**Background**

Plants that fill cement, feed and fertiliser into bags still stack many of them by hand, which is slow and hurts backs. They need a palletizing robot arm with a gripper for bags, ready to bolt to the floor. We expect to build 150 a year and to sell it as a middle-priced machine.

**Goals**

- Pick filled bags of up to 50 kg from a conveyor and stack them flat. Bags are up to 800 mm long, up to 450 mm wide and 130 to 170 mm thick.
- Carry 120 kg beside the gripper, so that heavier work can follow.
- Stack 500 bags an hour over two shifts.
- Place bag centres anywhere from 1,450 to 2,200 mm from the robot's turning axis, on every layer from a pallet deck 150 mm above the floor to a surface at 1,850 mm.
- Serve a conveyor and two pallets round the robot: at least 280° of turn.

**Constraints**

- Pick-up conveyor: 60 mm rollers at 102 mm pitch, 900 mm between the side frames, with 100 mm free below the bag between the rollers.
- Concrete floor; the machine's foot may cover 1,450 by 1,450 mm.
- Supply: three-phase 400 V, 12 kW, and air at 6 bar.
- Indoors, 5 to 40 °C, with dust from the bags.
- Tool face to ISO 9409-1.
- ISO 10218, in a fenced cell. A stop or a power failure must drop neither arm nor bag.
- The maker has machining, welding, sheet-metal, paint and assembly shops. It buys from foundries, forges, moulders, extruders, spring makers and gear cutters, and from suppliers of drives, bearings and pneumatics.

**Design reasoning**

**What the stack asks of the arm**

The gripper must stay level at every height, so the arm needs turn, reach, height and a last turn about the vertical: four driven axes. I take links of 1,220 and 1,250 mm, a shoulder 290 mm ahead of the turning axis, and the gripper 205 mm ahead of the wrist. Shoulder to wrist is 2,425 mm at most, as crank and lower arm open to 158°. Full reach is 290 + 2,425 + 205 = 2,920 mm.

The table sets the height. The opening fingers sweep 668 mm below the wrist. With the robot on the floor, the shoulder is at 715 mm and the highest surface it serves at a radius of 2,200 is about 1,570 mm, short of 1,850. On a 1,500 mm table the fingers cannot get down to the pallet deck. A 1,000 mm table serves the deck from about 1,150 to 2,450 mm, and the top layer too.

**Keeping motors and moments off the elbow**

A motor and reducer at the elbow would be the plain layout. They weigh 86 kg, which adds 86 × 9.81 × 1.22 = 1.03 kN m at the shoulder, and the shoulder would also carry the upper arm's moment: about 11 kN m in all. Instead both drives sit on the shoulder line. One turns the lower arm; the other turns a 420 mm crank, whose rod moves the upper arm's tail.

A driven wrist would add another motor at the far end. Two levelling rods and an elbow plate keep the wrist level instead. Their levers repeat at both ends of each link, so both loops are true parallelograms.

**Paying for the lean with springs**

About 480 kg hangs at the elbow with 120 kg in the gripper. With the lower arm's own weight, J2 holds 6.7 kN m at full lean, against 4.9 for the reducer and 3.65 for the motor. A counterweight would need some 540 kg at 600 mm, all of which J1 must swing.

I hang a spring cylinder between the elbow and a lug 260 mm above J2. It pulls 4.4 kN upright and 14.5 kN at 85° of lean. At 70°, near the worst, it gives 11.8 kN × 0.256 m = 3.0 kN m, and J2 keeps 3.3.

**Four drives against their loads**

- **J1:** 1,900 kg m² at a radius of 2,300 mm, brought to 130°/s in 0.65 s, asks 6.6 kN m. Full reach asks 8.6 in 0.8 s. A 10 kW motor through gears of 32 and 112 teeth and a 35.6:1 hollow reducer gives 5.07 rated and 9.3 peak.
- **J2:** it holds 3.3 kN m and ramps add 3.0; the drive gives 3.65 rated and 9.1 peak. At top speed the motor has only 65 N m, and the hardest ramp takes nearly all of it.
- **J3:** 265 kg at the wrist × 9.81 × 1.25 m = 3.25 kN m, with 2.1 more in a ramp. The drive is the same as J2's.
- **J4:** gripper and load are about 16 kg m² (120 kg taken as a block of 0.8 by 0.5 m). Reaching 300°/s in 0.3 s asks 0.28 kN m, against 0.41 rated.

All reducers are cycloidal and bring their own main bearings, so the moving parts screw straight to them.

**Castings where the shape earns a pattern**

At 150 a year, patterns pay for the eight shapes that combine bearing seats, ribs and hollow sections: base, carousel, both arms, crank, elbow plate, wrist and motor flange. All are sand-cast ductile iron, as a rule with 1.2° of draft and 3 mm of stock on machined faces. The lower arm is a box with 11 mm walls, thicker round the arch into which the crank folds. Welded boxes would need long seams, and machining afterwards all the same.

The levelling rods are 70 × 4 mm tube with turned eyes, as a straight link needs no pattern. The table is welded from 100 mm square and 100 × 80 mm tube. Its four seats are milled in one plane after welding.

**Pivots that can be set and sealed**

Rod ends and wrist run on pairs of 40 mm tapered bearings behind lip seals, with a lock nut for preload. The balancer bends the elbow fork's far cheek, so the elbow runs on sealed spherical rollers, which follow the tilt. The near one locates the arm and the far one slides.

**Stopping without breaking reducers**

Past their ranges the links have only about 3° of room, too little to stop full speed. A safety unit therefore watches speed near each end, so that a polyurethane buffer is met at 40°/s at most. J1 has a steel pin that meets a soft post. The post absorbs 7.8 kJ by bending and is then replaced.

Every motor has a brake. J2's holds 72 × 123 = 8.9 kN m, more than the arm's load even with the balancer gone.

**Holding a soft bag**

Suction leaks on dusty woven bags. Side clamps squeeze the bag and let it sag. Two rows of eight 18 mm fingers go under it, at the rollers' 102 mm pitch, with 12 mm free on each side.

Each jaw has an 80 mm cylinder on an 88 mm lever: 3,016 N × 0.088 m, less the rod's angle, is 250 N m. I estimate 200 N m for a 50 kg bag in the fastest swing. That is too thin a margin for a bag that could be flung, so the controller holds J1 to 100°/s with a bag. At full reach the bag's outward pull, about 140 mm below the jaw's axis, then falls from 750 to 445 N, which leaves 200 − 305 × 0.14 = 157 N m. A plate presses on the bag from above, at about 250 N with the regulator at 2 bar. The frame is aluminium plate and slot profile, to save mass at the arm's end.

**Cables through five joints**

The lines enter at the back of the base and rise loose through an 88 mm tube in J1, with at least 650 mm between clamps. Those for the wrist and the gripper climb inside both arms. Air and signals cross to the gripper in a stiff conduit, which winds and unwinds as J4 turns.

**Building and servicing it**

1. Weld and mill the table. Build base, J1 reducer and carousel as one unit, and bolt it on.
2. Lower in the arm, then fit the far reducer, the crank and the near reducer. Motors follow from outside.
3. Add upper arm, stubs, drive rod, elbow plate, rear levelling rod, wrist and upper levelling rod.
4. Jack the balancer to length, hang it with the arm upright, and back the jack screws off.
5. Pull in the cables, set the zeros with gauge pins, and screw on the finished gripper from above.

Each shoulder motor comes out with its input gear. Its brake goes with it, and the arm would fall with up to 6.7 kN m on J2 or 3.3 on J3. So the load is set down, the upper arm brought near level, and a crane holds the arm before the motor's screws are loosened. For J2 the hook takes a swivel eye in the lifting thread above the elbow, with 6.7 / 1.22 = 5.5 kN at most. Even empty the arm outweighs the balancer, by 5.2 to 3.8 kN m at full lean, so the sling stays taut. For J3 a sling goes round the upper arm between its slots, 830 mm from the elbow, and bears 3.3 / 0.83 = 4.0 kN at most. The encoder cells are changed one at a time, so no zero is lost.

**Check against the brief**

- Bag size: met. There is 522 mm between the fingers for a width of 450, each row bears 732 of the 800 mm length, and the press plate covers 116 to 187 mm of thickness.
- 120 kg beside the gripper: holding torque not surely met. J2 and J3 hold 3.3 of 3.65 kN m on estimated masses, and heavier castings could use up that tenth. The sums must be redone with weighed castings, and balancer or motors enlarged if they fail. J2's hardest ramp at full reach has no reserve, so the controller must stretch it beyond 0.6 s; to be tested.
- 500 bags an hour: to be tested. J1 is sized for a swing every 3 s, or 600 an hour; held to 100°/s with a bag, it makes a half turn in 180/100 + 0.5 = 2.3 s. The way back takes 2.0, which leaves 2.9 of 7.2 s for lifts and grips outside the turns; that path has to be worked out first. For two shifts, J1's reducer has an L10 life of 34,000 h; the other reducers' life and the balancer springs' fatigue are still to be calculated.
- Stack positions: met on every layer, from about 1,300 mm (at surfaces near 1,050 mm, where the arm folds tightest) to 2,450 mm (at the deck).
- Turn: met, 330°.
- Conveyor: met. The fingers dip about 80 mm below the bag, where 100 are free, and need about 815 of the 900 mm between the side frames.
- Floor: met, 1,180 by 1,280 mm over the foot plates. The pull on their M16 anchors has to be checked for the concrete.
- Supply: 400 V and 6 bar met; 12 kW not shown, and to be tested on the full cycle. J1's hardest ramp ends at 8.6 kN m × 2.27 rad/s = 19.5 kW; if the supply can't lend that peak, the cabinet needs an energy store or J1 a gentler ramp.
- Dust and heat: to be tested. Bearings and motors are shut, but the hood fans draw in dusty air.
- Tool face: met. Outside, bolt circle, threads and inner pilot follow ISO 9409-1-160-6-M10. A flange of 190 mm would clear J4's gauge pin but miss the standard's 200, so it is turned to 200 mm and lets the pin past in a 10 mm notch.
- Stop and power failure: the brakes hold the arm. A check valve keeps the jaws shut; its leakage is to be tested. If the jaws give way, each cylinder needs its own.
- ISO 10218: to be assessed with fence and cabinet. The links have no guards.
- Price: not costed, so a middle price is still unproven; quotes are needed before release.

Weak spots that remain:

- A bag falls about 80 mm at release, because the fingers swing down before they clear it. Beside a bag already laid they must open above it, and the fall grows to about 250 mm. How flat the bags then land is to be tested; if badly, the fingers must draw out level instead of swinging.
- Buffers and stop post are renewed after a hit, and the zero is set again after a hard stop.
- The end stops rely on the speed watch. If a crash brought the reducer's full 24.5 kN m with the arm stretched 3° past its range, the drive rod, there 157 mm from J2's axis, would see about 156 kN and bend. It holds up the upper arm, so it must become a steel forging that takes this force unbent; its section, pins and bearings have to be worked out.
- Mass is estimated at 1,650 kg. The castings could bring it to about 1,850, so it must be weighed before it is lifted.

One need is still missed: the model that follows has an iron drive rod. I won't release it until the steel one is worked out and drawn.

design.py (build123d, millimetres) builds the pieces and their assembly, and ends with product, the parts list, where each made piece names the folder of its shop programs. Its other words: bodies: what moves as one, the first standing still; joins: how the copies of a body hold; joints: a tree, each at 0 in the pose drawn; flexible: thin and springy; loops: pins that close a linkage; couples: gears, screws, belts and cables; springs: their two ends; cables: drawn only; order: each copy with the way it comes from, and how far; show: about six seconds of the product at work; stands: false if it is held, hung or bolted down; mounted: what a wall, door or bench holds; yearly: how many are made in a year; spec: the ratings, loads, sizes and flows of such a product; drives: what moves each axis; tools: tool points with their payload; tolerances: datums, sizes and fits that matter, by piece. Part 1 of 5:

FILE: design.py
"""Four-axis palletizing robot with a fork gripper for bags, on its table.

The arm points to -x. The levelling rods lie on the near side (-y), the balancer on the far side (+y).
"""
import functools
import math
from collections import defaultdict, namedtuple

from build123d import *


# ---- Axes and links
TABLE_H = 1000
J2_X, J2_Z = -290, 715  # from the J1 axis at the table top
LOWER_L, UPPER_L = 1220, 1250
LEAN, PITCH = 3.7, 0.8  # lower arm forward of upright, upper arm above level
TAIL = (420, 22)  # drive rod's pin, from the elbow and from J2 alike
FRONT_LEVER = (-338, 235)  # upper rod's pin, from the elbow and from the wrist pivot alike
REAR_LEVER = (280, 140)  # rear rod's pin, from the elbow and from J2 alike
BALANCER_LEVER = (-10, 260)  # balancer's lower pin, from J2
J4_X, FLANGE_Z = -205, -230  # the gripper's top, from the wrist pivot

# ---- Foundry and fits
DRAFT, STOCK = 1.2, 3
SLOPE = math.tan(math.radians(DRAFT))
LEAD_IN = 1
GRIND_STOCK = 0.08  # a side, in the bores of the nitrided gears
PLAY, WIDE_PLAY = 0.04, 0.2  # off a shaft or spigot that slides home; off a large spigot or a cap
TIGHT = 0.02  # on the seat of a bearing ring
PILOT_PLAY, SLIDE = 0.02, 0.01  # off a spigot that centres a motor or a reducer; off a journal on which a bearing ring slides
DOWEL_PLAY, ZERO_D = 0.05, 10  # in the hole that a dowel slides into; the gauge pin that sets J1, J2 or J3 to zero
THREAD_PITCH = {3: 0.5, 4: 0.7, 5: 0.8, 6: 1, 8: 1.25, 10: 1.5, 12: 1.75, 16: 2, 20: 2.5, 24: 3}
CLEAR = {3: 3.4, 4: 4.5, 5: 5.5, 6: 6.6, 8: 9, 10: 11, 12: 13.5, 16: 17.5, 20: 22}
HEAD = {3: (5.5, 2.5), 4: (7, 3), 5: (8.5, 4), 6: (10, 5), 8: (13, 6), 10: (16, 8), 12: (18, 10), 16: (24, 14), 20: (30, 17)}  # ISO 4762: across, key
SINK = {6: 11, 8: 14, 12: 20, 16: 26}  # counterbores
DOWELS = {"Dowel": (10, 24), "Dowel 10x40": (10, 40), "Dowel 12x32": (12, 32), "Diamond pin": (12, 32), "Diamond pin 10x24": (10, 24), "Dowel 16x40": (16, 40)}
Ring = namedtuple("Ring", "pcd count m start")  # a circle of screws

# ---- Table
LEG, LEG_X, LEG_Y, TUBE_WALL, TUBE_R = 100, 490, 540, 5, 8
RAIL_H, LOW_RAIL_Z, CROSS_RAIL_Y = 80, 100, 230  # cross rails
TOP_T, FOOT_T, FOOT_W, ANCHOR_PITCH = 20, 15, 200, 150  # foot plates
TABLE_SEAT, TABLE_SEAT_DEPTH = (144, 282, 46), 2  # under each foot of the base: milled in one plane after welding, and left bare
TOP_Z = TABLE_H + TABLE_SEAT_DEPTH - TOP_T
TABLE_PIN_HOLE, TABLE_KNOCK_OUT_D = (12, 14), 6  # each locating pin is pressed down onto a shoulder
DIAMOND_LAND, DIAMOND_W = 2, 9  # the second locating pin only clocks the base, and lets the pitch stray 0.15 each way

# ---- Base
FOOT_ANGLE, FOOT_R, FOOT_H, PAD_H = 51, 545, 38, 10
BOLT_R, BOLT_SPAN, EYE_BOLT_R, SOLE_R = 465, 124, 505, 475
BASE_ROWS = [(30, 484, 128, 272), (150, 388, 112, 260), (168, 370, 107, 254), (179, 352, 100, 246), (184, 332, 90, 234)]  # z, reach of a leg, its half width, reach of the flats
BASE_ROOM = [(-25, 396, 114, 258), (PAD_H, 398, 116, 260), (60, 390, 108, 253), (135, 362, 98, 246), (152, 344, 90, 236), (158, 322, 80, 224)]
FLUTE_ROWS = [(28, BOLT_R, 38), (200, 398, 44)]  # the hollow that runs up a leg from each bolt: z, radius of its middle, half width
BASE_H, BASE_SEAT_D, SPOT_D, BASE_SPOT_Z = 190, 360, 26, 160
FRONT_RIB = (-251, 58, 56, 215)  # up the front flat, clear under the stop pin: x, depth, width, top
PANEL_X, PANEL_Z, PANEL_W, PANEL_H, PANEL_T, PANEL_TOP = 400, 78, 220, 124, 5, 143  # connector plate
PANEL_OPENING, PANEL_SCREWS = (176, 84), (200, 104)
HATCH_Y, HATCH_Z, HATCH_SIZE, HATCH_OPENING, HATCH_SCREWS = 300, 90, (136, 96), (104, 64), (120, 80)  # battery cover, away from the 400 V inlet
# J1's pin meets the post's sleeve at 168.7 degrees. Full load, reach and speed bring 7.8 kJ: the soft post bends 50 degrees
# at 9 kN m and is then renewed. It lets 105 kN through, 6.5 kN m at the root of the pin, which bears 8.
STOP_R, STOP_D, STOP_L = 295, 40, 62
STOP_SOCKET, STOP_BOSS_D, STOP_BOSS_H, KNOCK_OUT_D = 68, 84, 78, 20
STOP_POST_D, STOP_POST_SOCKET, STOP_POST_TOP, STOP_SLEEVE = 50, 90, 288, (76, 55)

# ---- Stops of J2 and J3
# Past the ranges the links have 3 degrees of room, too little to stop full speed (2.0 kJ) under the reducers' 24.5 kN m. So the safety unit watches each axis
# against its braking ramp to the end of the range, and drops the brakes if it runs faster: an axis reaches a buffer at 40 degrees a second at most.
# That and the fall are 0.3 kJ, which each stop takes with under 22 kN m before metal meets. The drive's peak torque puts 10 to 17 MPa on a buffer. One that is hit is renewed.
J2_RANGE, J3_RANGE, LINK_RANGE, OVERRUN = (-40, 85), (-20, 116), (38, 158), 0.5  # from upright, from level, between crank and lower arm; a buffer stands OVERRUN beyond each of the six ends
Buffer = namedtuple("Buffer", "d h m stud")
REST_BUFFER, TAIL_BUFFER = Buffer(60, 40, 10, 16), Buffer(40, 30, 8, 15)
BUFFER_L, BUFFER_W, BUFFER_H, BUFFER_PLATE, BUFFER_SCREWS, BUFFER_THREAD = 100, 40, 30, 5, 60, (6, 14)  # the four oblong pads
HEEL_R, HEEL_Y, HEEL_ANGLE = 139, -32, 270 - J3_RANGE[1] - OVERRUN  # at J3's lower end a heel on the crank points straight down, and meets a pad on the carousel
ANVIL_T, ANVIL_WEB = 40, 28

# ---- J1: hollow cycloidal reducer, size 700C; heights from the table top
WAIST_CASE_D, WAIST_FLANGE_D, WAIST_SPIGOT_D, WAIST_HUB_D = 420, 470, 400, 350
WAIST_FLANGE_Z, CAROUSEL_Z, WAIST_TOP = 270, 295, 322
WAIST_PILOT_D, WAIST_PILOT_H, WAIST_BORE = 180, 6, 110
WAIST_RING, WAIST_HUB_RING, GEAR_RING = Ring(445, 18, 12, 0), Ring(280, 18, 16, 10), Ring(150, 6, 8, 0)  # case and hub each hold 34 kN m by friction, against 31 at the stop post
WAIST_RATIO = 35.6
WAIST_DOWEL_ANGLE, WAIST_DRAIN_ANGLE, WAIST_DRAIN_Z = 10, 70, 209
CLOCK_PIN_HOLE, CLOCK_PIN_LAND, CLOCK_PIN_W = (10, 12), 1.5, 7.5  # a reducer's spigot centres it, and a diamond pin only clocks it
CLOCK_PIN_SOCKET = (CLOCK_PIN_HOLE[0] + DOWEL_PLAY, 16)  # in the carousel
HUB_PIN_D, HUB_PIN_DEPTH = TABLE_PIN_HOLE  # a diamond pin like the table's is pressed into the bare base, and the reducer's hub slides onto it
J1_ZERO_R, J1_ZERO_ANGLE = 241, -50
# The J1 gears are finish-hobbed in steel tempered to 32 HRC and then nitrided, so that no quench moves them.
MODULE, GEAR_TEETH, PINION_TEETH, BACKLASH = 2.5, 112, 32, 0.05
GEAR_Z, GEAR_W, GEAR_BORE = 345, 25, 124
PINION_Z, PINION_W, PINION_L, PINION_HUB = 343, 29, 58, 62
J1_MOTOR_ANGLE, J1_MOTOR_R, J1_MOTOR_Z = 55, MODULE * (GEAR_TEETH + PINION_TEETH) / 2, 425
CABLE_TUBE_D, CABLE_TUBE_BORE, CABLE_TUBE_FLANGE, CABLE_TUBE_TOP = 100, 88, (130, 8), 418
TUBE_RING_GAP = 3.2  # for the O-ring between the tube's flange and the reducer's hub
TUBE_RECESS = WAIST_PILOT_H + TUBE_RING_GAP + CABLE_TUBE_FLANGE[1]

# ---- Carousel
CHEEK_R, CHEEK_IN, CHEEK_OUT, SIDE_IN, SIDE_OUT = 188, 204, 300, 256, 276
FRONT_X, LEDGE_Z, LEDGE_R, BELLY_Z, BELLY_R, CAROUSEL_WALL = -388, 542, 32, 318, 140, 20
RIM_D, RIM_H, DRUM_D, GEAR_ROOM_TOP, DECK_Z = 500, 36, 436, 380, 400
CHEEK_RIB_X, CHEEK_RIB_T, CHEEK_RIB_TOE, CHEEK_RIB_TOP = -114, 40, 100, 660  # braces the near cheek, which the crank twists, against the deck
SIDE_WEB_X, SIDE_WEB_Y, SIDE_WEB_Z = -30, 260, (305, 390)  # ties the heel of each side wall to the gear housing and the rim
SIDE_WEB_T, SIDE_WEB_CHAMFER = (70, 40), 15  # its thickness at foot and top; the slope from the heel into the rim
CONDUIT_D, CONDUITS = 44, {-1: (J2_X, 482), 1: (-250, 396)}  # by side; the far one lies under the sweep of J2's dog

# ---- Bought drives. Motors: flange face at z = 0, shaft toward -z. Reducers: output face at z = 0, motor toward +z.
Motor = namedtuple("Motor", "side length cap_d cap_l spigot spigot_l ring shaft shaft_l key flange")
BIG_MOTOR = Motor(180, 185, 104, 32, 114.3, 3.2, Ring(200, 4, 12, 45), 35, 79, (10, 8, 50), 18)
# J2 and J3 hold their load for long, so their motors are of the many-pole kind, with a wide rotor and a stack that fills the case.
BIG_ROTOR_D, BIG_STATOR_D, BIG_STATOR_Z, BIG_BRAKE_Z = 114, 156, (10, 136), (139, 179)
WAIST_MOTOR = BIG_MOTOR._replace(length=235)  # the same frame with a longer stack
WRIST_MOTOR = Motor(130, 160, 84, 30, 110, 5, Ring(145, 4, 8, 45), 22, 55, (6, 6, 32), 12)
Reducer = namedtuple("Reducer", "output pilot case flange case_z seat_z back_z top ring taps hub motor_z ratio")
SHOULDER_GEAR = Reducer(222, 100, 270, 325, 10, 82, 104, 110, Ring(298, 16, 12, 11.25), Ring(190, 12, 16, 15), 60, 245, 123)  # size 500N, inside
WRIST_GEAR = Reducer(104, 40, 130, 159, 6, 25, 40, 63, Ring(146, 12, 6, 0), Ring(68, 6, 10, 0), 40, 118, 81)  # size 42N, inside
OUTPUT_Y, PILOT_H = 180, 7  # shoulder reducers' output faces
# An emergency stop puts 24.5 kN m on these outputs. The crank's screws pass through the reducer and hold 13 by friction, more than the drive gives;
# six hardened dowels, unevenly spaced, bear the rest. They are pressed into the output and slide into the link, whose holes are reamed through a jig that sits in its pilot bore.
CRANK_RING, OUTPUT_DOWEL_R, OUTPUT_DOWEL_ANGLES, OUTPUT_DRAIN_R = Ring(160, 12, 16, 0), 65, (15, 75, 135, 195, 255, 345), 34
OUTPUT_DOWEL_D, OUTPUT_DOWEL_L = DOWELS["Dowel 16x40"]
OUTPUT_DOWEL_PLAY, OUTPUT_DOWEL_POSITION = 0.2, 0.05
OUTPUT_DOWEL_HOLE = (OUTPUT_DOWEL_D + OUTPUT_DOWEL_PLAY, OUTPUT_DOWEL_L / 2 + 3)
MOTOR_FLUTE, MOTOR_FLUTES, MOTOR_SCREW_M, MOTOR_SCREW_SINK = (6, 2), 3, 5, 3  # width and depth of the grooves between a case's ribs; the screws in its end shield and cap
MOTOR_RIBBED = 0.68  # the share of a case's length at which its ribs end
SOCKET_D, SOCKET_H, PLUG_D, PLUG_DROP, PLUG_L = 23, 16, 28, 42, 48
FLANGE_RIM, FLANGE_BOSS_D, FLANGE_BOSS_H, FLANGE_SQUARE = 26, 230, 80, 184  # shoulder motor flange
HOOD_T, HOOD_TOP, HOOD_HEM, HOOD_BEVEL, HOOD_FROM = 1.5, 150, 8, 22, 24
HOOD_SCREWS, HOOD_SCREW_Y, HOOD_THREAD = (50, 160), 20, (5, 10)
FAN, FAN_T, FAN_PITCH, FAN_Z, VENT_W, VENTS = 120, 25, 105, 105, 7, 9
FAN_BOX, FAN_BOX_AT, FAN_BOX_SCREWS = (56, 74, 14), (84, 88), 30  # its size; y and z on the hood
FAN_LEAD_D, FAN_LEAD_Z = 10, 158  # the hole for the grommet of the fan's lead, in the hood's bevel

# ---- Pivots: bearing (bore, outside, width, cup), its depth below the face, seal (shaft, width), shoulder, the bore that takes the nut's socket,
# lock nut (across, high, pitch) and its tab washer (across, thick, tab)
Pivot = namedtuple("Pivot", "bore od width cup inset shaft seal shoulder mouth nut washer")
ROD_PIVOT = Pivot(40, 68, 19, 14.5, 11, 50, 8, 60, 72, (58, 9, 1.5), (62, 1.25, 6))  # 32008, KM8, MB8
PLATE_PIVOT = Pivot(50, 80, 20, 15.5, 13, 60, 8, 72, 84, (70, 11, 1.5), (74, 1.25, 6))  # 32010, KM10, MB10
# The balancer bends the fork's far cheek, so the elbow runs on spherical rollers: the near bearing locates the arm, the far one slides on its stub.
ELBOW_PIVOT = Pivot(55, 100, 31, None, 10, 80, None, 90, 90, (75, 11, 2), (81, 1.5, 8))  # sealed 22211, KM11, MB11
ELBOW_FLOAT, ELBOW_COLLAR_D, RETAINER_D, RETAINER_RING = 1, 64, 144, Ring(124, 6, 6, 0)
TAB_REACH, TAB_SLOT_DEPTH = 2.5, 3.5
EYE_D, EYE_W, FORK_EYE_W, LUG, GAP = 108, 72, 112, 55, 4
FORK_IN = FORK_EYE_W / 2 + GAP
FORK_OUT = FORK_IN + LUG
CAP_D, CAP_T, CAP_SINK, CAP_RING = 100, 10, 6, Ring(85, 4, 6, 45)
HUB_CAP_D, HUB_CAP_RING = 124, Ring(104, 6, 6, 0)
STUB_D, STUB_T, STUB_SINK, STUB_RING = 148, 42, 13, Ring(116, 6, 12, 0)
ROD_D, ROD_WALL = 70, 4

# ---- Lower arm, along z from J2. Rows: z, front and back in x, near and far side in y
LOWER_ROWS = [(30, -160, 150, -172, 156), (130, -128, 112, -168, 155), (240, -101, 88, -150, 146), (370, -89, 82, -134, 135), (520, -85, 82, -128, 130),
              (680, -83, 83, -129, 131), (830, -83, 83, -137, 139), (970, -83, 83, -148, 149), (1100, -83, 83, -153, 153), (1220, -83, 83, -154, 154)]
LOWER_WALL, LOWER_EDGE = 11, 24  # the front flares evenly into the foot, as a slanting crease would not draw from the sand
LOWER_CORE_TOP = [(830, -83, 83, -120, 118), (950, -79, 83, -114, 110), (1010, -76, 83, -106, 102), (1050, -73, 83, -76, 74)]  # the side walls thicken into the fork's solid cheeks, and arch into the bridge between them
LUG_R, NEAR_LUG, FAR_LUG = 178, (-182, -100), (108, 162)
FAR_RECESS_D, FAR_RECESS_Y, FAR_SPOT_Y = 236, 130, 132
SUPPORT = (200, 250, 24)  # ball bearing 61840 between crank and near lug
SUPPORT_JOURNAL, SUPPORT_SEAT = SUPPORT[0] - PLAY, SUPPORT[1] - TIGHT
SUPPORT_FLOAT = 1  # on each side of its inner ring, which slides on the crank, as the far reducer alone locates the arm
LUG_COVER_D, COVER_T, LUG_COVER_RING = 156, 3, Ring(136, 6, 6, 0)
DOG_ANGLE, DOG_R, DOG_ROOT_R, DOG_W, DOG_Y = -44, 232, 145, 64, 181  # the dog on the far lug carries J2's buffers between two ears on the cheek
EAR_Y, EAR_T, CROTCH_Z = 160, (46, 60), 165
CRANK_OPENING_TOP, CRANK_OPENING_R = 345, 48  # the arch in the back wall
LOWER_CORE_FOOT = [(CROTCH_Z + 13, -113, 90, -160, 141), (240, -101, 79, -150, 137), (370, -89, 73, -134, 126), (520, -85, 81, -128, 126)]  # the back wall and the far one, which J2 drives, thicken round that arch
FORK_R, ELBOW_IN, ELBOW_OUT = 86, 112, 158
LOWER_HOLES, LOWER_HOLE_D = (510, 800), 58
WINDOW_Z, WINDOW_W = (895, 1065), 110

# ---- Upper arm, along -x from the elbow. Rows: x, underside, top, near and far side
UPPER_ROWS = [(-1250, -46, 48, -50, 50), (-1120, -22, 76, -60, 60), (-940, 4, 112, -74, 74), (-750, 21, 138, -86, 86), (-560, 30, 154, -95, 95), (-370, 34, 163, -101, 101),
              (-190, 30, 165, -103, 103), (-20, -20, 152, -103, 103), (140, -30, 118, -100, 100), (290, -26, 82, -102, 102), (420, -24, 68, -106, 106)]
UPPER_WALL, UPPER_EDGE = 10, 18
UPPER_CORE_NOSE = [(-1185, -35, 62, -45, 45), (-1120, -22, 76, -50, 50), (-940, 4, 112, -64, 64), (-750, 21, 138, -83, 83)]  # the side walls thicken where window and slots leave the box open
HUB_R, HUB_IN, HUB_OUT, HUB_POCKET = 84, 54, ELBOW_IN - GAP, 45
ELBOW_COVER_D, ELBOW_COVER_RING, DRIFT_D = 92, Ring(76, 8, 5, 0), 62  # the cover shuts the hole through which the far bearing is pressed out
UPPER_SLOTS, UPPER_SLOT = [(-640, 86, 3), (-1020, 42, 10)], (150, 38)  # x, z, slant; length, width
UPPER_HOLE = (-362, 100, 46)
UPPER_SWELL = [(-175, 48, 20), (0, -10, 20), (60, 118, 20), (-150, 144, 200), (-335, 144, 10)]  # both sides step out along a slant toward the hub: x, z, radius
NOSE_WINDOW, NOSE_WINDOW_W, NOSE_WINDOW_R = (-1128, -1010), 80, 22  # in the top wall: the wrist motor dips in with the arm hanging down, clear to 5 degrees past the buffer
NOSE_DISH_AT, NOSE_DISH = (-1067, 115), [(61, 0), (60, 30), (30, 66), (0, 66)]  # hollows the window's sides for the corners of the motor's case. Half section: radius, y
LIFT_X, LIFT_Z, LIFT_PAD, LIFT_M, LIFT_DEPTH = 0, 156, 64, 24, 42

# ---- Crank, drive rod, elbow plate
CRANK_Y = -EYE_W / 2 - GAP  # its face toward the drive rod
CRANK_HUB_R, CRANK_CUP_D, CRANK_FLOOR, CRANK_COLLAR_D = 114, 166, 42, 212
DRIVE_ROD_W, DRIVE_ROD_DEPTH, DRIVE_ROD_BOW, DRIVE_ROD_KNEE, DRIVE_ROD_BEND = 52, 88, 182, 290, 260
PLATE_Y, PLATE_T = -250 - LUG / 2, 36  # middle and thickness of the web
PLATE_HUB_D, PLATE_HUB = 132, (-318, -205)
PLATE_WINDOW = (-46, 122, 190, 84, -18)  # x, z, length, width, slant
UPPER_ROD_Y = PLATE_Y + LUG / 2 + GAP + EYE_W / 2
REAR_ROD_Y = PLATE_Y - LUG / 2 - GAP - EYE_W / 2

# ---- Balancer, along -z from the elbow axis
BALANCER_Y, CAN_D, CAN_WALL, CAN_TOP, CAN_FACE = 320, 180, 6, -88, -783
CAN_LID_T, CAN_RING_D, CAN_RING_T, CAN_END_T, CAN_SPIGOT, CAN_RING = 14, 200, 24, 24, 6, Ring(184, 8, 8, 0)
# The tube stands in a socket of the ring's collar. An unbroken fillet of 4 on that collar bears 9 MPa, 23 from the blind threads, which are cut after welding.
CAN_COLLAR, CAN_SOCKET, CAN_THREAD, CAN_EDGE = (192, 42), (CAN_D + 0.4, 10), 19, 0.4
CAN_BOTTOM = CAN_FACE + CAN_COLLAR[1] - CAN_SOCKET[1]
NECK_D, NECK_L, PISTON_ROD_D = 60, 95, 40
PISTON_T, PISTON_BOSS, SPRING_STEP = 25, (84, 15), (120, 5)  # a step on piston and end centres the outer spring and bears the inner
GUIDE_D, GUIDE_BORE, GUIDE_L, GUIDE_NOSE = 85, 65, 325, (75, 25)  # inside the inner spring, of which under three diameters stay unguided
JACK_R, JACK_M, JACK_L, JACK_GAP = 70, 12, 40, 10  # two screws in the head push the piston out, which frees the balancer's pins of its force
BUSH, BUSH_TIGHT = (40, 44, 50, 40, 2), 0.08  # bore once pressed in, outside, flange, length, flange's thickness
WIPER = (52, 7, 10)  # outside, case, over the lip
BUSH_GROOVE, BUSH_INLET_Z, BUSH_INLET_ANGLE = (5, 0.5), -10, 67.5  # grease goes from the end's rim to a groove round the bush, and through four holes to one in its bore
SPRINGS = {"outer": (18, 158, 15, 740), "inner": (13, 113, 21, 730)}  # wire, outside, active coils, free length; shot-peened, of opposite hands, together 4.4 to 14.5 kN
SPRING_SEAT = CAN_FACE + CAN_SPIGOT
BALANCER_PIN_Y = BALANCER_Y - EYE_W / 2 - GAP - LUG

# ---- Wrist, from its pivot
POT_D, POT_Z, POT_RECESS_D, POT_SEAT = 216, -130, 172, 7
WRIST_OUTPUT_Z, WRIST_CHEEK_Y, WRIST_CHEEK_T = -158, 88, 40
J4_UNWOUND, J4_SWING = 110, 300  # where the conduit's clamp stands beside the upper arm's slot, and the turn each way from there
WRIST_MOTOR_Z = WRIST_OUTPUT_Z + WRIST_GEAR.motor_z
WRIST_PIN_Y = UPPER_ROD_Y + EYE_W / 2 + GAP + LUG
TOOL_D, TOOL_T, TOOL_NECK, TOOL_BORE, TOOL_FLOOR = 200, 20, 110, 88, 22
TOOL_RING, TOOL_PILOT, TOOL_DOWEL = Ring(160, 6, 10, 30), (100, 6), 10  # ISO 9409-1-160-6-M10
TOOL_PLATE, TOOL_PLATE_T, TOOL_PLATE_SINK, TOOL_PLATE_SCREWS = (200, 290), 20, (18, 11), (70, 128)  # the gripper is screwed to it from above, outside the wrist
TOOL_SUMP, TOOL_DRAIN_Z, J4_ZERO_R, J4_ZERO_D, J4_NOTCH_D = 17, 12, 100, 8, 10  # J4's gauge pin passes the tool flange's rim in a notch
O_RING_LEAD = (1.5, 2.6)  # across and along a bore that an O-ring enters

# ---- Gripper, from the middle of its top
ADAPTER, ADAPTER_T, TONGUE, TONGUE_BEVEL = (360, 400), 20, (-314, 130), 52
HOSE_SLOT_X, HOSE_SLOT = -126, (136, 26)
BEAM_X, BEAM_L, BEAM_W, BEAM_H, BEAM_SCREWS = 160, 780, 40, 80, (-100, 100)
SLOT_W, SLOT_LIP, SLOT_IN, SLOT_DEPTH = 8.2, 4, 20, 12  # 8 mm slot of the 40 series
BLOCK_H, BLOCK_BOLTS, BLOCK_FOOT, BLOCK_RING = 36.5, 105, 15, (-14.3, 19.7)  # pillow block UCP205
JAW_Y, JAW_Z, JAW_OPEN = 270, -ADAPTER_T - BEAM_H - BLOCK_H, 54
JAW_SHAFT_D, JAW_JOURNAL_D, JAW_SHAFT_L = 48, 25, 364
ARM_X, ARM_T, ARM_HUB_R = 100, 15, 36
FINGERS, FINGER_PITCH, FINGER_D, FINGER_TOP, FINGER_KNEE, FINGER_REACH, FINGER_BEND, FINGER_TIP = 8, 102, 18, 66, 232, 184, 30, 3
BAR_W, BAR_T, BAR_AT = 25, 15, (78, 176)
# A cylinder holds its jaw shut with 250 N m; a bag of 50 kg in the fastest swing at full reach asks 200, friction not counted.
# The controller holds J1 to 100 degrees a second with a bag, which then asks 157.
CYL_BORE, CYL_SIDE, CYL_BODY, CYL_STROKE, CYL_CAP, CYL_NOSE, CYL_ROD, CYL_THREAD = 80, 93, 208, 80, 40, 46, 25, 40  # ISO 15552
CYL_EYE, CYL_EYE_W, CYL_EYE_NECK, TRUNNION_PIN = 36, 50, 22, 16  # its rear eye MP4
CLEVIS_L, CLEVIS_W, CLEVIS_PIN, CLEVIS_NUT = 80, 40, 20, 10  # ISO 8140; its thread sets the shut jaw, its nut locks it
LEVER_X, LEVER_T, LEVER_R, LEVER_IN = 76, 20, 88, 40  # it leans inward when the jaw is open, and is near square to the rod when shut
CYL_L, CYL_TILT = CYL_EYE + CYL_BODY + CYL_NOSE + CLEVIS_NUT + CLEVIS_L, 4  # from pin to pin, drawn in
CYL_Y = -JAW_Y + LEVER_R * math.sin(math.radians(LEVER_IN)) + CYL_L * math.cos(math.radians(CYL_TILT))  # its rear pin
CYL_Z = JAW_Z + LEVER_R * math.cos(math.radians(LEVER_IN)) - CYL_L * math.sin(math.radians(CYL_TILT))
PORT_D, CYL_PORT_D, PORT_PITCH = 13.16, 16.66, 1.337  # G1/4, G3/8
BRACKET_W, BRACKET_ENDS, BRACKET_LOW, BRACKET_SCREWS, BRACKET_SLOT = 80, (-16, 30), -16, (50, 26), (CYL_EYE_W + 0.4, 19)
PRESS_BODY, PRESS_STROKE, PRESS_GAP, PRESS_YOKE, PRESS_SCREWS, PRESS_RODS = (54, 120, 122), 75, 10, 14, (30, 50), 86  # guided cylinder, bore 40
PRESS_PLATE, PRESS_T, PRESS_LIP, PRESS_LIP_ANGLE, YOKE_SCREWS = (440, 270), 3, 32, 30, (28, 56)
VALVE_X, VALVE_BASE, VALVE_SUPPLY, VALVE_SCREWS = -222, (72, 120, 26), (28, 42), (56, 104)
# The conduit's clamp stands low, beside the valves: it passes under wrist and arm with 100 of headroom, where a bend of three diameters takes 81.
HOSE_POST_AT, HOSE_POST, HOSE_POST_SCREWS, HOSE_CLAMP_Z = (-290, -30), (16, 35, 64), 18, 52

# ---- Connector plate and battery board
POWER_INLET, SIGNAL_INLET = (-35, 24, 86, 103), (40, -24, 65, 83)  # x, y, cut-out, screws: bulkhead housings 16B and 10B of EN 175301-801
INLET_W, INLET_FLANGE, INLET_SCREWS_W, AIR_INLET, EARTH_STUD = 35, 4, 32, (68, 24), (-66, -24)
BOARD, BOARD_SCREWS, BOARD_T, STANDOFF = (96, 56), (88, 48), 1.6, 10
EARTH_WASHER = 0.7  # toothed, under head and nut of the earth stud
CELLS, CELL_PEG = [(-12, 10), (-12, -10)], (23.24, -6)  # the middle of each cell holder, and its pegs from there

# ---- Harness
CLAMP_L, SHORT_CLAMP_L = 92, 58  # from the end of a clamp's stud to the middle of its ring
# Each clamp shuts to less than its bundle. The four power cables in the base pack into 32 and the six other lines into 23; up the arm four lines of 21 fill a wear sleeve of 23.
POWER_BUNDLE_D, BUNDLE_D, J4_BUNDLE_D = 32, 23, 19
GLAND = (34, 14)  # the neck of the grommets in the carousel's sides
ARCH_D = 23  # the corrugated conduit that arches over the wrist
RISER_R, RISERS = 24, {"J3": (250, 280), "J2": (110, 80), "J1": (20, 50), "J4": (195, 165)}  # angles in the J1 tube: power with brake, encoder
POWER_D, ENCODER_D = {"J1": 14, "J2": 14, "J3": 14, "J4": 10}, 7
AIR_LINE, TOOL_LINE = (10, -8, 7), (8, -8, -7)  # diameter, place in the J1 tube


# ---- Shared features
MIN = (Align.CENTER, Align.CENTER, Align.MIN)
MAX = (Align.CENTER, Align.CENTER, Align.MAX)
FLIP = Rot(180, 0, 0)


def polar(r, angle):
    return r * math.cos(math.radians(angle)), r * math.sin(math.radians(angle))


def spots(ring):
    return [Pos(*polar(ring.pcd / 2, ring.start + 360 * k / ring.count)) for k in range(ring.count)]


def corners(dx, dy):
    return [Pos(x * dx / 2, y * dy / 2) for x in (-1, 1) for y in (-1, 1)]


def side(at, y, way):
    """A face square to y at (x, z), which looks toward +y (way 1) or -y (way -1)."""
    return Plane((at[0], y, at[1]), x_dir=(1, 0, 0), z_dir=(0, way, 0)).location


def revolved(*points):
    """The solid that a half section of (r, z) corners sweeps about z; a third number rounds that corner."""
    with BuildPart() as solid:
        with BuildSketch(Plane.XZ) as half:
            Polygon(*[p[:2] for p in points], align=None)
            for r, z, radius in (p for p in points if len(p) > 2):
                fillet(half.vertices().sort_by_distance((r, z, 0))[0], radius)
        revolve(axis=Axis.Z)
    return solid.part


def stepped(start, *steps, edge=LEAD_IN):
    """A shaft along z from start, in steps of (diameter, up to z), with its outer edges chamfered."""
    points, sizes = [(0, start)], [0, *(d for d, _ in steps), 0]
    for k, (d, end) in enumerate(steps):
        points += [(d / 2 - edge, start), (d / 2, start + edge)] if edge and d > sizes[k] + 2 * edge else [(d / 2, start)]
        points += [(d / 2, end - edge), (d / 2 - edge, end)] if edge and d > sizes[k + 2] + 2 * edge else [(d / 2, end)]
        start = end
    return revolved(*points, (0, start))


def seat(*steps, edge=LEAD_IN):
    """Cuts a bore into the face at z = 0, in steps of (diameter, depth), with a lead-in at its mouth."""
    points, depth = [(0, 0), (steps[0][0] / 2 + edge, 0)] if edge else [(0, 0)], edge
    for d, end in steps:
        points += [(d / 2, -depth), (d / 2, -end)]
        depth = end
    add(revolved(*points, (0, -depth)), mode=Mode.SUBTRACT)


def faced(d, height=2 * STOCK):
    """Takes the stock off the face at z = 0."""
    Cylinder(d / 2, height, align=MIN, mode=Mode.SUBTRACT)


def drilled(d, depth, sink=None):
    """A through hole below the face at z = 0; sink: a counterbore's diameter and depth."""
    Cylinder(d / 2, depth, align=MAX, mode=Mode.SUBTRACT)
    if sink:
        Cylinder(sink[0] / 2, sink[1], align=MAX, mode=Mode.SUBTRACT)


def tapped(m, depth):
    """A blind thread below the face at z = 0, its core drilled three pitches deeper."""
    core, floor = (m - THREAD_PITCH[m]) / 2, depth + 3 * THREAD_PITCH[m]
    add(revolved((0, 0), (m / 2, 0), (m / 2, -depth), (core, -depth), (core, -floor), (0, -floor - 0.6 * core)), mode=Mode.SUBTRACT)


def reamed(d, depth):
    """A blind hole for a pin below the face at z = 0."""
    add(revolved((0, 0), (d / 2, 0), (d / 2, -depth), (0, -depth - 0.3 * d)), mode=Mode.SUBTRACT)


def o_ring_lead(d):
    """The shallow lead-in at the mouth of a bore in the face at z = 0."""
    Cone(d / 2, d / 2 + O_RING_LEAD[0], O_RING_LEAD[1], align=MAX, mode=Mode.SUBTRACT)


def bearing_seat(face, pivot, through, cap=None, leave=0):
    """One side of an eye: the seat of cup and seal, and the shoulder behind it; under a cap, room for the nut's socket, and threads."""
    mouth = pivot.inset - 1 if cap else 0
    with Locations(face * Pos(0, 0, -mouth)):
        seat((pivot.od - TIGHT - 2 * leave, pivot.inset + pivot.width - mouth), (pivot.shoulder, through - mouth), edge=LEAD_IN + leave)
    if cap:
        with Locations(face):
            seat((pivot.mouth, mouth))
            with Locations(*spots(cap)):
                tapped(cap.m, 14)


def pin_seat(face):
    """A lug's bore for a flanged pin, with the threads for the flange."""
    with Locations(face):
        seat((ROD_PIVOT.shaft, LUG + STOCK))
        with Locations(*spots(CAP_RING)):
            tapped(CAP_RING.m, 14)


def fork_seats(at):
    """Both lugs of a fork: the pin's flange on the near one, its nut and cap in the far one."""
    for way in (-1, 1):
        with Locations(side(at, way * FORK_OUT, way)):
            faced(EYE_D + 8)
    pin_seat(side(at, -FORK_OUT, -1))
    with Locations(side(at, FORK_OUT, 1)):
        seat((ROD_PIVOT.mouth, 16), (ROD_PIVOT.shaft, LUG + STOCK))
        with Locations(*spots(CAP_RING)):
            tapped(CAP_RING.m, 14)


def belt(*wheels):
    """The face inside a belt that is led anticlockwise round wheels (x, y, r); a negative r is a hollow."""
    runs = []
    for (x0, y0, r0), (x1, y1, r1) in zip(wheels, wheels[1:] + wheels[:1]):
        a = math.atan2(y1 - y0, x1 - x0) - math.acos((r0 - r1) / math.hypot(x1 - x0, y1 - y0))
        out = Vector(math.cos(a), math.sin(a))
        runs.append((Vector(x0, y0) + out * r0, Vector(x1, y1) + out * r1))
    edges = []
    for (a, b), (c, _) in zip(runs, runs[1:] + runs[:1]):
        edges += [Edge.make_line(a, b), Edge.make_tangent_arc(b, (b - a).normalized(), c)]
    return Face(Wire(edges))


def rounded(*points):
    """A polygon of corners (x, y, radius)."""
    with BuildSketch() as sketch:
        Polygon(*[p[:2] for p in points], align=None)
        for x, y, r in points:
            if r:
                fillet(sketch.vertices().sort_by_distance((x, y, 0))[0], r)
    return sketch.sketch.face()


def slab(outline, y0, y1, edge=0, parting=0):
    """An outline in x and z, drawn with draft from the parting out to y0 and y1, its two rims rounded."""
    rims = [(-SLOPE * abs(y - parting), -y) for y in (y0, y1)]
    section = rounded((0, -parting, 0), (*rims[0], edge), (-99, -y0, 0), (-99, -y1, 0), (*rims[1], edge))
    flank = [e for e in section.edges() if e.center().X > -40]
    faces = []
    for run in outline.outer_wire().edges():
        a, way = run @ 0, run % 0
        out = Vector(way.Y, -way.X)
        out = -out if outline.is_inside(run @ 0.5 + Vector((run % 0.5).Y, -(run % 0.5).X) * 0.1) else out
        placed = [Plane(a, x_dir=out, z_dir=out.cross(Vector(0, 0, 1))) * e for e in flank]
        if run.geom_type == GeomType.LINE:
            faces += [Face.extrude(e, run @ 1 - a) for e in placed]
        else:
            faces += [Face.revolve(e, math.degrees(run.length / run.radius), Axis(run.arc_center, (a - run.arc_center).cross(way))) for e in placed]
    for y in (y0, y1):
        faces.append(Face(Wire([e for f in faces for e in f.edges() if all(abs((e @ t).Z + y) < 1e-5 for t in (0, 0.5, 1))])))
    return Plane.XZ * Solid(Shell(faces)).fix()


def pad(x0, x1, z0, z1, turn=0, r=4):
    """A rectangle with round corners, turned about the origin."""
    return Rot(0, 0, turn) * rounded((x0, z0, r), (x1, z0, r), (x1, z1, r), (x0, z1, r))


def peg(d, z0, z1):
    """A plain round core or pad along z, drafted upward."""
    return Solid.make_cone(d / 2, d / 2 - SLOPE * (z1 - z0), z1 - z0, Plane.XY.offset(z0))


def boss(at, r, y0, y1, edge=0, parting=0):
    """A round boss along y at (x, z), of radius r at its far end and drafted toward the parting."""
    waist = r + SLOPE * max(parting - y0, y1 - parting)
    rim = (edge,) if edge else ()
    points = [(waist - SLOPE * abs(y - parting), y, *rim) for y in (y0, y1)]
    return side(at, 0, 1) * revolved((0, y0), points[0], *([(waist, parting)] if y0 < parting < y1 else []), points[1], (0, y1))


def limb(rows, edge, along, wall=0):
    """A box section with draft and round edges, lofted along "x" or "z" through rows; with wall, the room inside it."""
    wires = []
    for at, a, b, y0, y1 in rows:
        a, b, y0, y1, r, lean = a + wall, b - wall, y0 + wall, y1 - wall, max(edge - wall, 8), 1.3 * SLOPE
        face = rounded((b, 0, 0), (b - lean * y1, y1, r), (a + lean * y1, y1, r), (a, 0, 0), (a - lean * y0, y0, r), (b + lean * y0, y0, r))
        plane = Plane.XY.offset(at) if along == "z" else Plane((at, 0, 0), x_dir=(0, 0, 1), z_dir=(-1, 0, 0))
        wires.append((plane * face).outer_wire())
    return Solid.make_loft(wires)


def oval(x, z, length, width, slant=0):
    reach = polar((length - width) / 2, slant)
    return belt((x - reach[0], z - reach[1], width / 2), (x + reach[0], z + reach[1], width / 2))


def core_pin(at, d, y0, y1, parting=0):
    """The cored hole for a bore of diameter d, with its stock left, and long enough for its prints."""
    return boss(at, d / 2 - STOCK - SLOPE * max(parting - y0, y1 - parting), y0, y1, parting=parting)


def cast(body, rooms):
    """Begins a casting: its outer body less the rooms that the cores leave."""
    add(body)
    for room in rooms:
        add(room, mode=Mode.SUBTRACT)


# ---- Base
FOOT_ANGLES = (FOOT_ANGLE, 180 - FOOT_ANGLE, 180 + FOOT_ANGLE, -FOOT_ANGLE)
BASE_BOLTS = [Pos((Rot(0, 0, a) * Pos(BOLT_R, s * BOLT_SPAN / 2)).position) for a in FOOT_ANGLES for s in (-1, 1)]
EYE_BOLTS = [Pos(*polar(EYE_BOLT_R, a)) for a in FOOT_ANGLES[1::2]]  # for lashing and for guide ropes; the robot is lifted by its upper arm
PANEL = Plane((PANEL_X, 0, PANEL_Z), x_dir=(0, 1, 0), z_dir=(1, 0, 0)).location
HATCH = side((0, HATCH_Z), HATCH_Y, 1)
HATCHES = ((0, PANEL_X, PANEL_W + 22), (90, HATCH_Y, HATCH_SIZE[0] + 10))  # the bosses of both plates: direction, reach, width
STOP_POST = Pos(STOP_R, 0, PANEL_TOP)
SOLES = [Rot(0, 0, a) * Pos(SOLE_R, 0) for a in FOOT_ANGLES]
BASE_DOWELS = [Rot(0, 0, a) * Pos(EYE_BOLT_R, 0) for a in FOOT_ANGLES[::2]]  # the round pin, the diamond pin
HUB_DOWEL, WAIST_DOWEL = Pos(WAIST_HUB_RING.pcd / 2, 0), Rot(0, 0, WAIST_DOWEL_ANGLE) * Pos(WAIST_RING.pcd / 2, 0)
J1_ZERO = Pos(*polar(J1_ZERO_R, J1_ZERO_ANGLE))
BASE_CLAMPS = [Pos(190, y, BASE_ROOM[-1][0]) * FLIP for y in (-52, 52)]


def base_plan(z, reach, half, flat, edge=45):
    """Four legs with a flat between each two."""
    c, s = polar(1, FOOT_ANGLE)
    quarter = [(flat, (flat * s - half) / c, 50), (reach * c + half * s, reach * s - half * c, edge), (reach * c - half * s, reach * s + half * c, edge), ((flat * c - half) / s, flat, 50)]
    upper = quarter + [(-x, y, r) for x, y, r in quarter[::-1]]
    return Pos(0, 0, z) * rounded(*upper, *[(-x, -y, r) for x, y, r in upper])


@functools.cache
def base_body():
    with BuildPart() as body:
        add(Solid.make_loft([base_plan(*row, edge=38).outer_wire() for row in BASE_ROWS], ruled=True))
        for angle in FOOT_ANGLES:
            for s in (-1, 1):
                ends = [Rot(0, 0, angle) * Pos(r, s * BOLT_SPAN / 2, z) * belt((0, 0, half), (150, 0, half + 10)) for z, r, half in FLUTE_ROWS]
                add(Solid.make_loft([end.outer_wire() for end in ends], ruled=True), mode=Mode.SUBTRACT)
        extrude(base_plan(PAD_H, FOOT_R, 140, 284), FOOT_H - PAD_H, dir=(0, 0, 1), taper=2)
        for sole in SOLES:
            with BuildSketch(Plane.XY.offset(PAD_H)), Locations(sole):
                RectangleRounded(136, 274, 43)
            extrude(amount=-PAD_H - STOCK, taper=2)
        add(revolved((0, 170), (BASE_SEAT_D / 2 + 2, 170), (BASE_SEAT_D / 2, BASE_H + STOCK), (0, BASE_H + STOCK)))
        for turn, reach, width in HATCHES:
            with BuildSketch(Plane.XY.offset(PAD_H)), Locations(Rot(0, 0, turn) * Pos(reach / 2 + 10, 0)):
                RectangleRounded(reach, width, 10)
            extrude(amount=PANEL_TOP - PAD_H, taper=DRAFT)
        with BuildSketch(Plane.XY.offset(PAD_H)), Locations((FRONT_RIB[0], 0)):
            RectangleRounded(*FRONT_RIB[1:3], 14)
        extrude(amount=FRONT_RIB[3] - PAD_H, taper=2)
    return body.part


@functools.cache
def base_rooms():
    pillar = Pos(STOP_R, 0) * Cylinder(STOP_POST_D, PANEL_TOP, align=MIN, mode=Mode.PRIVATE)
    inside = Solid.make_loft([base_plan(*row, edge=28).outer_wire() for row in BASE_ROOM], ruled=True)
    windows = []
    for (turn, reach, width), face, opening in zip(HATCHES, (PANEL, HATCH), (PANEL_OPENING, HATCH_OPENING)):
        with BuildPart() as window:  # this core forms the flat for the plate too
            with BuildSketch(Plane(face)):
                RectangleRounded(*opening, 10)
            extrude(amount=220 - reach)
            with BuildSketch(Plane.XY.offset(PAD_H)), Locations(Rot(0, 0, turn) * Pos(reach + 20, 0)):
                Rectangle(40, width + 2)
            extrude(amount=PANEL_TOP)
            add(pillar, mode=Mode.SUBTRACT)
        windows.append(window.part)
    return [inside, *windows, peg(CABLE_TUBE_D - 2 * STOCK, 140, BASE_H + 35), Pos(STOP_R, 0) * peg(STOP_POST_D - 2 * STOCK, PAD_H, BASE_H)]


def make_base():
    with BuildPart() as base:
        cast(base_body(), base_rooms())
        Box(4 * FOOT_R, 4 * FOOT_R, 2 * STOCK, align=MAX, mode=Mode.SUBTRACT)
        with Locations((0, 0, BASE_H)):
            faced(BASE_SEAT_D + 10)
            seat((WAIST_PILOT_D, WAIST_PILOT_H + 1), (CABLE_TUBE_FLANGE[0], TUBE_RECESS), (CABLE_TUBE_D, 40))
            with Locations(*spots(WAIST_HUB_RING)):
                drilled(CLEAR[WAIST_HUB_RING.m], 40)
        with Locations((0, 0, BASE_SPOT_Z)), Locations(*spots(WAIST_HUB_RING)):
            drilled(SPOT_D, 10)
        with Locations((0, 0, FOOT_H - 2)):
            with Locations(*BASE_BOLTS):
                faced(42, 4)
                drilled(CLEAR[20], FOOT_H)
            with Locations(*EYE_BOLTS):
                faced(38, 4)
                drilled(16, FOOT_H)
        for face, pattern in ((PANEL, PANEL_SCREWS), (HATCH, HATCH_SCREWS)):
            with Locations(face), Locations(*corners(*pattern)):
                tapped(6, 12)
        with Locations(STOP_POST):
            seat((STOP_POST_D, STOP_POST_SOCKET))
        with Locations(*BASE_CLAMPS):
            tapped(8, 13)
        with Locations(Pos(0, 0, BASE_H) * HUB_DOWEL):
            reamed(HUB_PIN_D, HUB_PIN_DEPTH)
        with Locations((0, 0, FOOT_H)), Locations(*BASE_DOWELS):
            drilled(12 + DOWEL_PLAY, FOOT_H)
        with Locations(Pos(0, 0, BASE_ROWS[-1][0]) * J1_ZERO):
            reamed(ZERO_D, 15)
    return base.part


# ---- Carousel
J2 = (J2_X, J2_Z)
POST = (J2_X + REAR_LEVER[0], J2_Z + REAR_LEVER[1])
BALANCER_LUG = (J2_X + BALANCER_LEVER[0], J2_Z + BALANCER_LEVER[1])
J1_MOTOR = Pos(*polar(J1_MOTOR_R, J1_MOTOR_ANGLE), J1_MOTOR_Z)
BELLY = (FRONT_X + BELLY_R, BELLY_Z + BELLY_R)
WAIST_INLET = Pos(165, 0, DECK_Z - 2)  # grease goes in above the reducer and leaves at the foot of its case
WAIST_DRAIN = Rot(0, 0, WAIST_DRAIN_ANGLE) * Pos(WAIST_CASE_D / 2, 0, WAIST_DRAIN_Z) * Rot(0, 90, 0)
SHOULDER_PIN = Pos(-SHOULDER_GEAR.ring.pcd / 2, 0)  # the reducer's diamond pin is caged between two blind holes
SHOULDER_ZERO = Pos(SHOULDER_GEAR.ring.pcd / 2, 0)  # with the arm upright and the crank level, holes in cheeks, lugs and crank are in line
CRANK_LOWEST = (Rot(0, OVERRUN - J3_RANGE[0], 0) * Pos(TAIL[0], CRANK_Y - LUG / 2, TAIL[1])).position
CRANK_REST = Pos(J2_X + CRANK_LOWEST.X, CRANK_LOWEST.Y, J2_Z + CRANK_LOWEST.Z - EYE_D / 2 - REST_BUFFER.h)  # the buffer at J3's upper end
ANVIL = Plane((J2_X + BUFFER_H, HEEL_Y, J2_Z - HEEL_R), x_dir=(0, 1, 0), z_dir=(-1, 0, 0)).location  # the pad at its lower end
BUFFER_HOLES = [Pos(s * BUFFER_SCREWS / 2, 0) for s in (-1, 1)]
DECK_CLAMP = Pos(-140, 40, DECK_Z)

def carousel_ears():
    """What the buffers on the lower arm's dog meet at each end of J2."""
    face, radii = DOG_W / 2 + BUFFER_H - 1, (DOG_R - BUFFER_L / 2 - 2, DOG_R + BUFFER_L / 2 + 4)
    back, forward = DOG_ANGLE + J2_RANGE[0] - OVERRUN, DOG_ANGLE + J2_RANGE[1] + OVERRUN
    ears = pad(*radii, -face - EAR_T[0], -face, back), pad(*radii, face, face + EAR_T[1], forward)
    root = pad(100, DOG_R + 10, face + 6, face + EAR_T[1] + 12, forward)
    return [*(slab(Pos(*J2) * ear, EAR_Y, y, parting=EAR_Y) for ear, y in zip(ears, (SIDE_IN + 5, CHEEK_OUT - 6))), slab(Pos(*J2) * root, CHEEK_IN + 3, CHEEK_OUT - 10, parting=CHEEK_IN + 3)]


@functools.cache
def carousel_body():
    flank = belt((*BELLY, BELLY_R), (-10, BELLY_Z + 40, 40), (-70, 640, 60), (*J2, CHEEK_R - 4), (FRONT_X - 120, 490, -120))
    post = belt((-75, 600, 55), (*POST, EYE_D / 2 - 2), (J2_X + 60, J2_Z + 90, 60))
    lug = belt((J2_X - 50, J2_Z + 120, 45), (J2_X + 50, J2_Z + 120, 45), (*BALANCER_LUG, EYE_D / 2 - 2))
    with BuildPart() as body:
        add(slab(flank, -SIDE_OUT, SIDE_OUT, 18))
        add(boss(J2, CHEEK_R, -CHEEK_OUT - STOCK, CHEEK_OUT + STOCK, 6))
        add(slab(post, PLATE_Y - 12, PLATE_Y + 20, 8, PLATE_Y))
        add(boss(POST, EYE_D / 2, PLATE_Y - LUG / 2 - STOCK, PLATE_Y + LUG / 2 + STOCK, 2, PLATE_Y))
        middle = BALANCER_PIN_Y + LUG / 2
        add(slab(lug, middle - 20, middle + 20, 8, middle))
        add(boss(BALANCER_LUG, EYE_D / 2, BALANCER_PIN_Y - STOCK, BALANCER_PIN_Y + LUG + STOCK, 2, middle))
        add(Rot(0, 0, 180) * revolved((0, CAROUSEL_Z - STOCK), (RIM_D / 2, CAROUSEL_Z - STOCK), (RIM_D / 2, CAROUSEL_Z + RIM_H, 6), (0, CAROUSEL_Z + RIM_H + 4)))
        add(carousel_ears())
    return body.part


def carousel_web():
    with BuildPart() as web:
        with BuildSketch(Plane.XZ):
            back = [(SIDE_WEB_X + t, z) for t, z in zip(SIDE_WEB_T, SIDE_WEB_Z)]
            Polygon(*back, *[(SIDE_WEB_X, z) for z in reversed(SIDE_WEB_Z)], align=None)
        extrude(amount=SIDE_WEB_Y, both=True)
        chamfer(web.edges().filter_by(Axis.X).group_by(Axis.Z)[0], SIDE_WEB_CHAMFER)
    return web.part


@functools.cache
def carousel_deck():
    """The gear housing between the cheeks, with the J1 motor's pad, the stop pin's boss, the post and the anvil of J3's buffers, and the ribs to the side walls."""
    with BuildPart() as deck:
        add(revolved((0, CAROUSEL_Z + 20), (DRUM_D / 2, CAROUSEL_Z + 20), (DRUM_D / 2, DECK_Z, 25), (75, DECK_Z), (73, DECK_Z + 10 + STOCK), (0, DECK_Z + 10 + STOCK)))
        with Locations(J1_MOTOR * Pos(0, 0, STOCK)):
            Cylinder(70, J1_MOTOR_Z - CAROUSEL_Z - 20, align=MAX)
        with BuildSketch(Plane(J1_MOTOR * Pos(0, 0, STOCK))):
            RectangleRounded(BIG_MOTOR.side, BIG_MOTOR.side, 20)
        extrude(amount=-36)
        extrude(Pos(0, 0, CAROUSEL_Z - STOCK) * belt((-STOP_R, 0, STOP_BOSS_D / 2), (-150, 0, STOP_BOSS_D / 2 + 15)), STOP_BOSS_H + STOCK, dir=(0, 0, 1))
        with Locations(CRANK_REST):
            Cone(REST_BUFFER.d / 2 + 2, REST_BUFFER.d / 2, CRANK_REST.position.Z - DECK_Z + 1, align=MAX)
        with BuildSketch(Plane(ANVIL)):
            RectangleRounded(BUFFER_L + 4, BUFFER_W, 4)
        extrude(amount=-ANVIL_T)
        x, _, z = ANVIL.position
        with BuildSketch(Plane.XZ.offset(-HEEL_Y)):
            Polygon((x + 6, z), (-STOP_R, BELLY_Z + 25), (-DRUM_D / 2 + 10, BELLY_Z + 12), (-110, DECK_Z - 5), (x + ANVIL_T - 2, z), align=None)
        extrude(amount=ANVIL_WEB / 2, both=True)
        wall, floor = SIDE_IN + CAROUSEL_WALL / 2, BELLY_Z + CAROUSEL_WALL
        with BuildSketch(Plane.YZ.offset(CHEEK_RIB_X)):
            Polygon((-wall, floor), (-CHEEK_RIB_TOE, floor), (-CHEEK_RIB_TOE, DECK_Z), (-CHEEK_IN, CHEEK_RIB_TOP), (-wall, CHEEK_RIB_TOP), align=None)
        extrude(amount=CHEEK_RIB_T / 2, both=True)
        add(carousel_web())
    return deck.part


@functools.cache
def carousel_rooms():
    tub = belt((*BELLY, BELLY_R - CAROUSEL_WALL), (120, BELLY_Z + CAROUSEL_WALL + 20, 20), (120, 800, 20), (FRONT_X + CAROUSEL_WALL + 20, 800, 20))
    gap = rounded(*[(x, z, LEDGE_R + 8) for x, z in ((J2_X - 230, LEDGE_Z + 12), (-100, LEDGE_Z - 26), (-60, 960), (J2_X - 230, 960))])
    with BuildPart() as saddle:
        add(slab(tub, -SIDE_IN, SIDE_IN, 12))
        for way in (-1, 1):
            add(boss(J2, CHEEK_R - 1, *sorted((way * CHEEK_IN, way * CHEEK_OUT)), parting=way * CHEEK_IN), mode=Mode.SUBTRACT)
        add(boss(POST, EYE_D / 2 + 2, -CHEEK_OUT, PLATE_Y + LUG / 2 + 2 * STOCK, parting=-CHEEK_OUT), mode=Mode.SUBTRACT)
        add(slab(gap, -CHEEK_IN, CHEEK_IN, LEDGE_R))
        add([carousel_deck(), *carousel_ears()], mode=Mode.SUBTRACT)
    gears = Rot(0, 0, J1_MOTOR_ANGLE) * revolved((0, CAROUSEL_Z - 50), (WAIST_SPIGOT_D / 2 - STOCK, CAROUSEL_Z - 50), (WAIST_SPIGOT_D / 2 - STOCK, GEAR_ROOM_TOP, 20), (52, GEAR_ROOM_TOP), (52, DECK_Z + 30), (0, DECK_Z + 30))
    pinion = J1_MOTOR * peg(104, PINION_Z - 7 - J1_MOTOR_Z, 20)
    middle = BALANCER_PIN_Y + LUG / 2
    bores = [core_pin(J2, SHOULDER_GEAR.case + 12, -CHEEK_OUT - 50, CHEEK_OUT + 50), core_pin(POST, ROD_PIVOT.shaft, PLATE_Y - 60, PLATE_Y + 60, PLATE_Y),
             core_pin(BALANCER_LUG, ROD_PIVOT.shaft, middle - 60, middle + 60, middle)]
    conduits = [boss(CONDUITS[way], CONDUIT_D / 2, *sorted((way * (SIDE_IN - 20), way * (SIDE_OUT + 30))), parting=way * (SIDE_IN - 20)) for way in (-1, 1)]
    return [saddle.part, gears, pinion, *bores, *conduits]


def make_carousel():
    gear = SHOULDER_GEAR
    with BuildPart() as carousel:
        add(carousel_body())
        add(carousel_deck())
        for room in carousel_rooms():
            add(room, mode=Mode.SUBTRACT)
        with Locations(Pos(0, 0, CAROUSEL_Z) * FLIP):
            faced(2 * STOP_R + STOP_BOSS_D + 10)
            seat((WAIST_SPIGOT_D, WAIST_TOP - CAROUSEL_Z + 2))
            o_ring_lead(WAIST_SPIGOT_D)
            with Locations(*spots(WAIST_RING)):
                tapped(WAIST_RING.m, 23)
            with Locations((-STOP_R, 0)):
                reamed(STOP_D, STOP_SOCKET)
                drilled(KNOCK_OUT_D, STOP_BOSS_H)
        with Locations(Pos(0, 0, CAROUSEL_Z) * WAIST_DOWEL * FLIP):
            reamed(*CLOCK_PIN_SOCKET)
        with Locations(Pos(0, 0, CAROUSEL_Z) * J1_ZERO * FLIP):
            drilled(ZERO_D, RIM_H + 2)
        with Locations(CRANK_REST):
            tapped(REST_BUFFER.m, REST_BUFFER.stud + 3)
        with Locations(ANVIL), Locations(*BUFFER_HOLES):
            tapped(*BUFFER_THREAD)
        with Locations(WAIST_INLET):
            faced(18, 3)
            drilled(8, DECK_Z - GEAR_ROOM_TOP)
        with Locations(DECK_CLAMP):
            tapped(8, 11)
        with Locations((0, 0, DECK_Z + 10)):
            faced(132, 20)
            seat((120, 13), (110, 40))  # shaft seal on the cable tube
        with Locations(J1_MOTOR):
            Box(BIG_MOTOR.side + 2, BIG_MOTOR.side + 2, STOCK, align=MIN, mode=Mode.SUBTRACT)
            seat((BIG_MOTOR.spigot, 6))
            with Locations(*spots(BIG_MOTOR.ring)):
                tapped(BIG_MOTOR.ring.m, 20)
        for way in (-1, 1):
            with Locations(side(J2, way * CHEEK_OUT, way)):
                faced(2 * CHEEK_R + 4)
                seat((gear.flange, CHEEK_OUT - OUTPUT_Y - gear.seat_z), (gear.case + 8, CHEEK_OUT - CHEEK_IN + 16))
            with Locations(side(J2, way * (OUTPUT_Y + gear.seat_z), way)):
                with Locations(*spots(gear.ring)):
                    tapped(gear.ring.m, 24)
                with Locations(SHOULDER_ZERO):
                    drilled(ZERO_D, OUTPUT_Y + gear.seat_z - CHEEK_IN)
                with Locations(SHOULDER_PIN):
                    reamed(*CLOCK_PIN_SOCKET)
        for at, y, way in ((POST, PLATE_Y + LUG / 2, 1), (BALANCER_LUG, BALANCER_PIN_Y, -1)):
            with Locations(side(at, y, way), side(at, y - way * LUG, -way)):
                faced(EYE_D + 4)
            pin_seat(side(at, y, way))
    return carousel.part


# ---- Lower arm: J2 at the origin, the elbow up z
ELBOW_AT = (0, LOWER_L)
OUTPUT_DOWELS = [Pos(*polar(OUTPUT_DOWEL_R, a)) for a in OUTPUT_DOWEL_ANGLES]
FOOT_CLAMP, FOOT_CLAMP_DEPTH = Plane((5, 142, 320), x_dir=(0, 0, 1), z_dir=(0, 1, 0)).location, 26  # over the far wall
DOG_BUFFERS = [Rot(0, -DOG_ANGLE, 0) * Pos(DOG_R, DOG_Y, s * (DOG_W / 2 - SLOPE * (DOG_Y - FAR_LUG[0]))) * Rot(90 - s * (90 + DRAFT), 0, 0) for s in (1, -1)]
TAIL_LOWEST = (Rot(0, LINK_RANGE[1] + OVERRUN - 90, 0) * Pos(TAIL[0], 0, TAIL[1])).position
TAIL_PAD = (TAIL_LOWEST.X - EYE_D / 2 - TAIL_BUFFER.h, LOWER_L + TAIL_LOWEST.Z - TAIL_BUFFER.d / 4)  # the upper arm's tail meets two buffers here with the arm stretched
TAIL_BUFFERS = [Pos(TAIL_PAD[0] - SLOPE * (FORK_IN + LUG / 2 - TAIL_BUFFER.d / 2), s * (FORK_IN + LUG / 2), TAIL_PAD[1]) * Rot(0, 90, 0) for s in (-1, 1)]
CRANK_PAD = (232, 83)  # the buffer on the crank, which meets a rib in the lower arm with the arm folded


@functools.cache
def lower_arm_body():
    with BuildPart() as body:
        add(limb(LOWER_ROWS, LOWER_EDGE, "z"))
        add(boss((0, 0), LUG_R, NEAR_LUG[0] - STOCK, FAR_LUG[1], 8))
        add(boss((0, 0), SHOULDER_GEAR.output / 2 + 8, FAR_LUG[1] - 10, OUTPUT_Y + STOCK, parting=FAR_LUG[1] - 10))
        add(boss(ELBOW_AT, FORK_R, -ELBOW_OUT - STOCK, ELBOW_OUT + STOCK, 5))
        add(slab(pad(DOG_ROOT_R, DOG_R + BUFFER_L / 2 + 4, -DOG_W / 2, DOG_W / 2, DOG_ANGLE), FAR_LUG[0] - 4, DOG_Y + BUFFER_W / 2 - 1, parting=FAR_LUG[0]))
        add(slab(pad(TAIL_PAD[0] - 27, TAIL_PAD[0], TAIL_PAD[1] - 26, TAIL_PAD[1] + 26), -FORK_OUT, FORK_OUT))
    return body.part
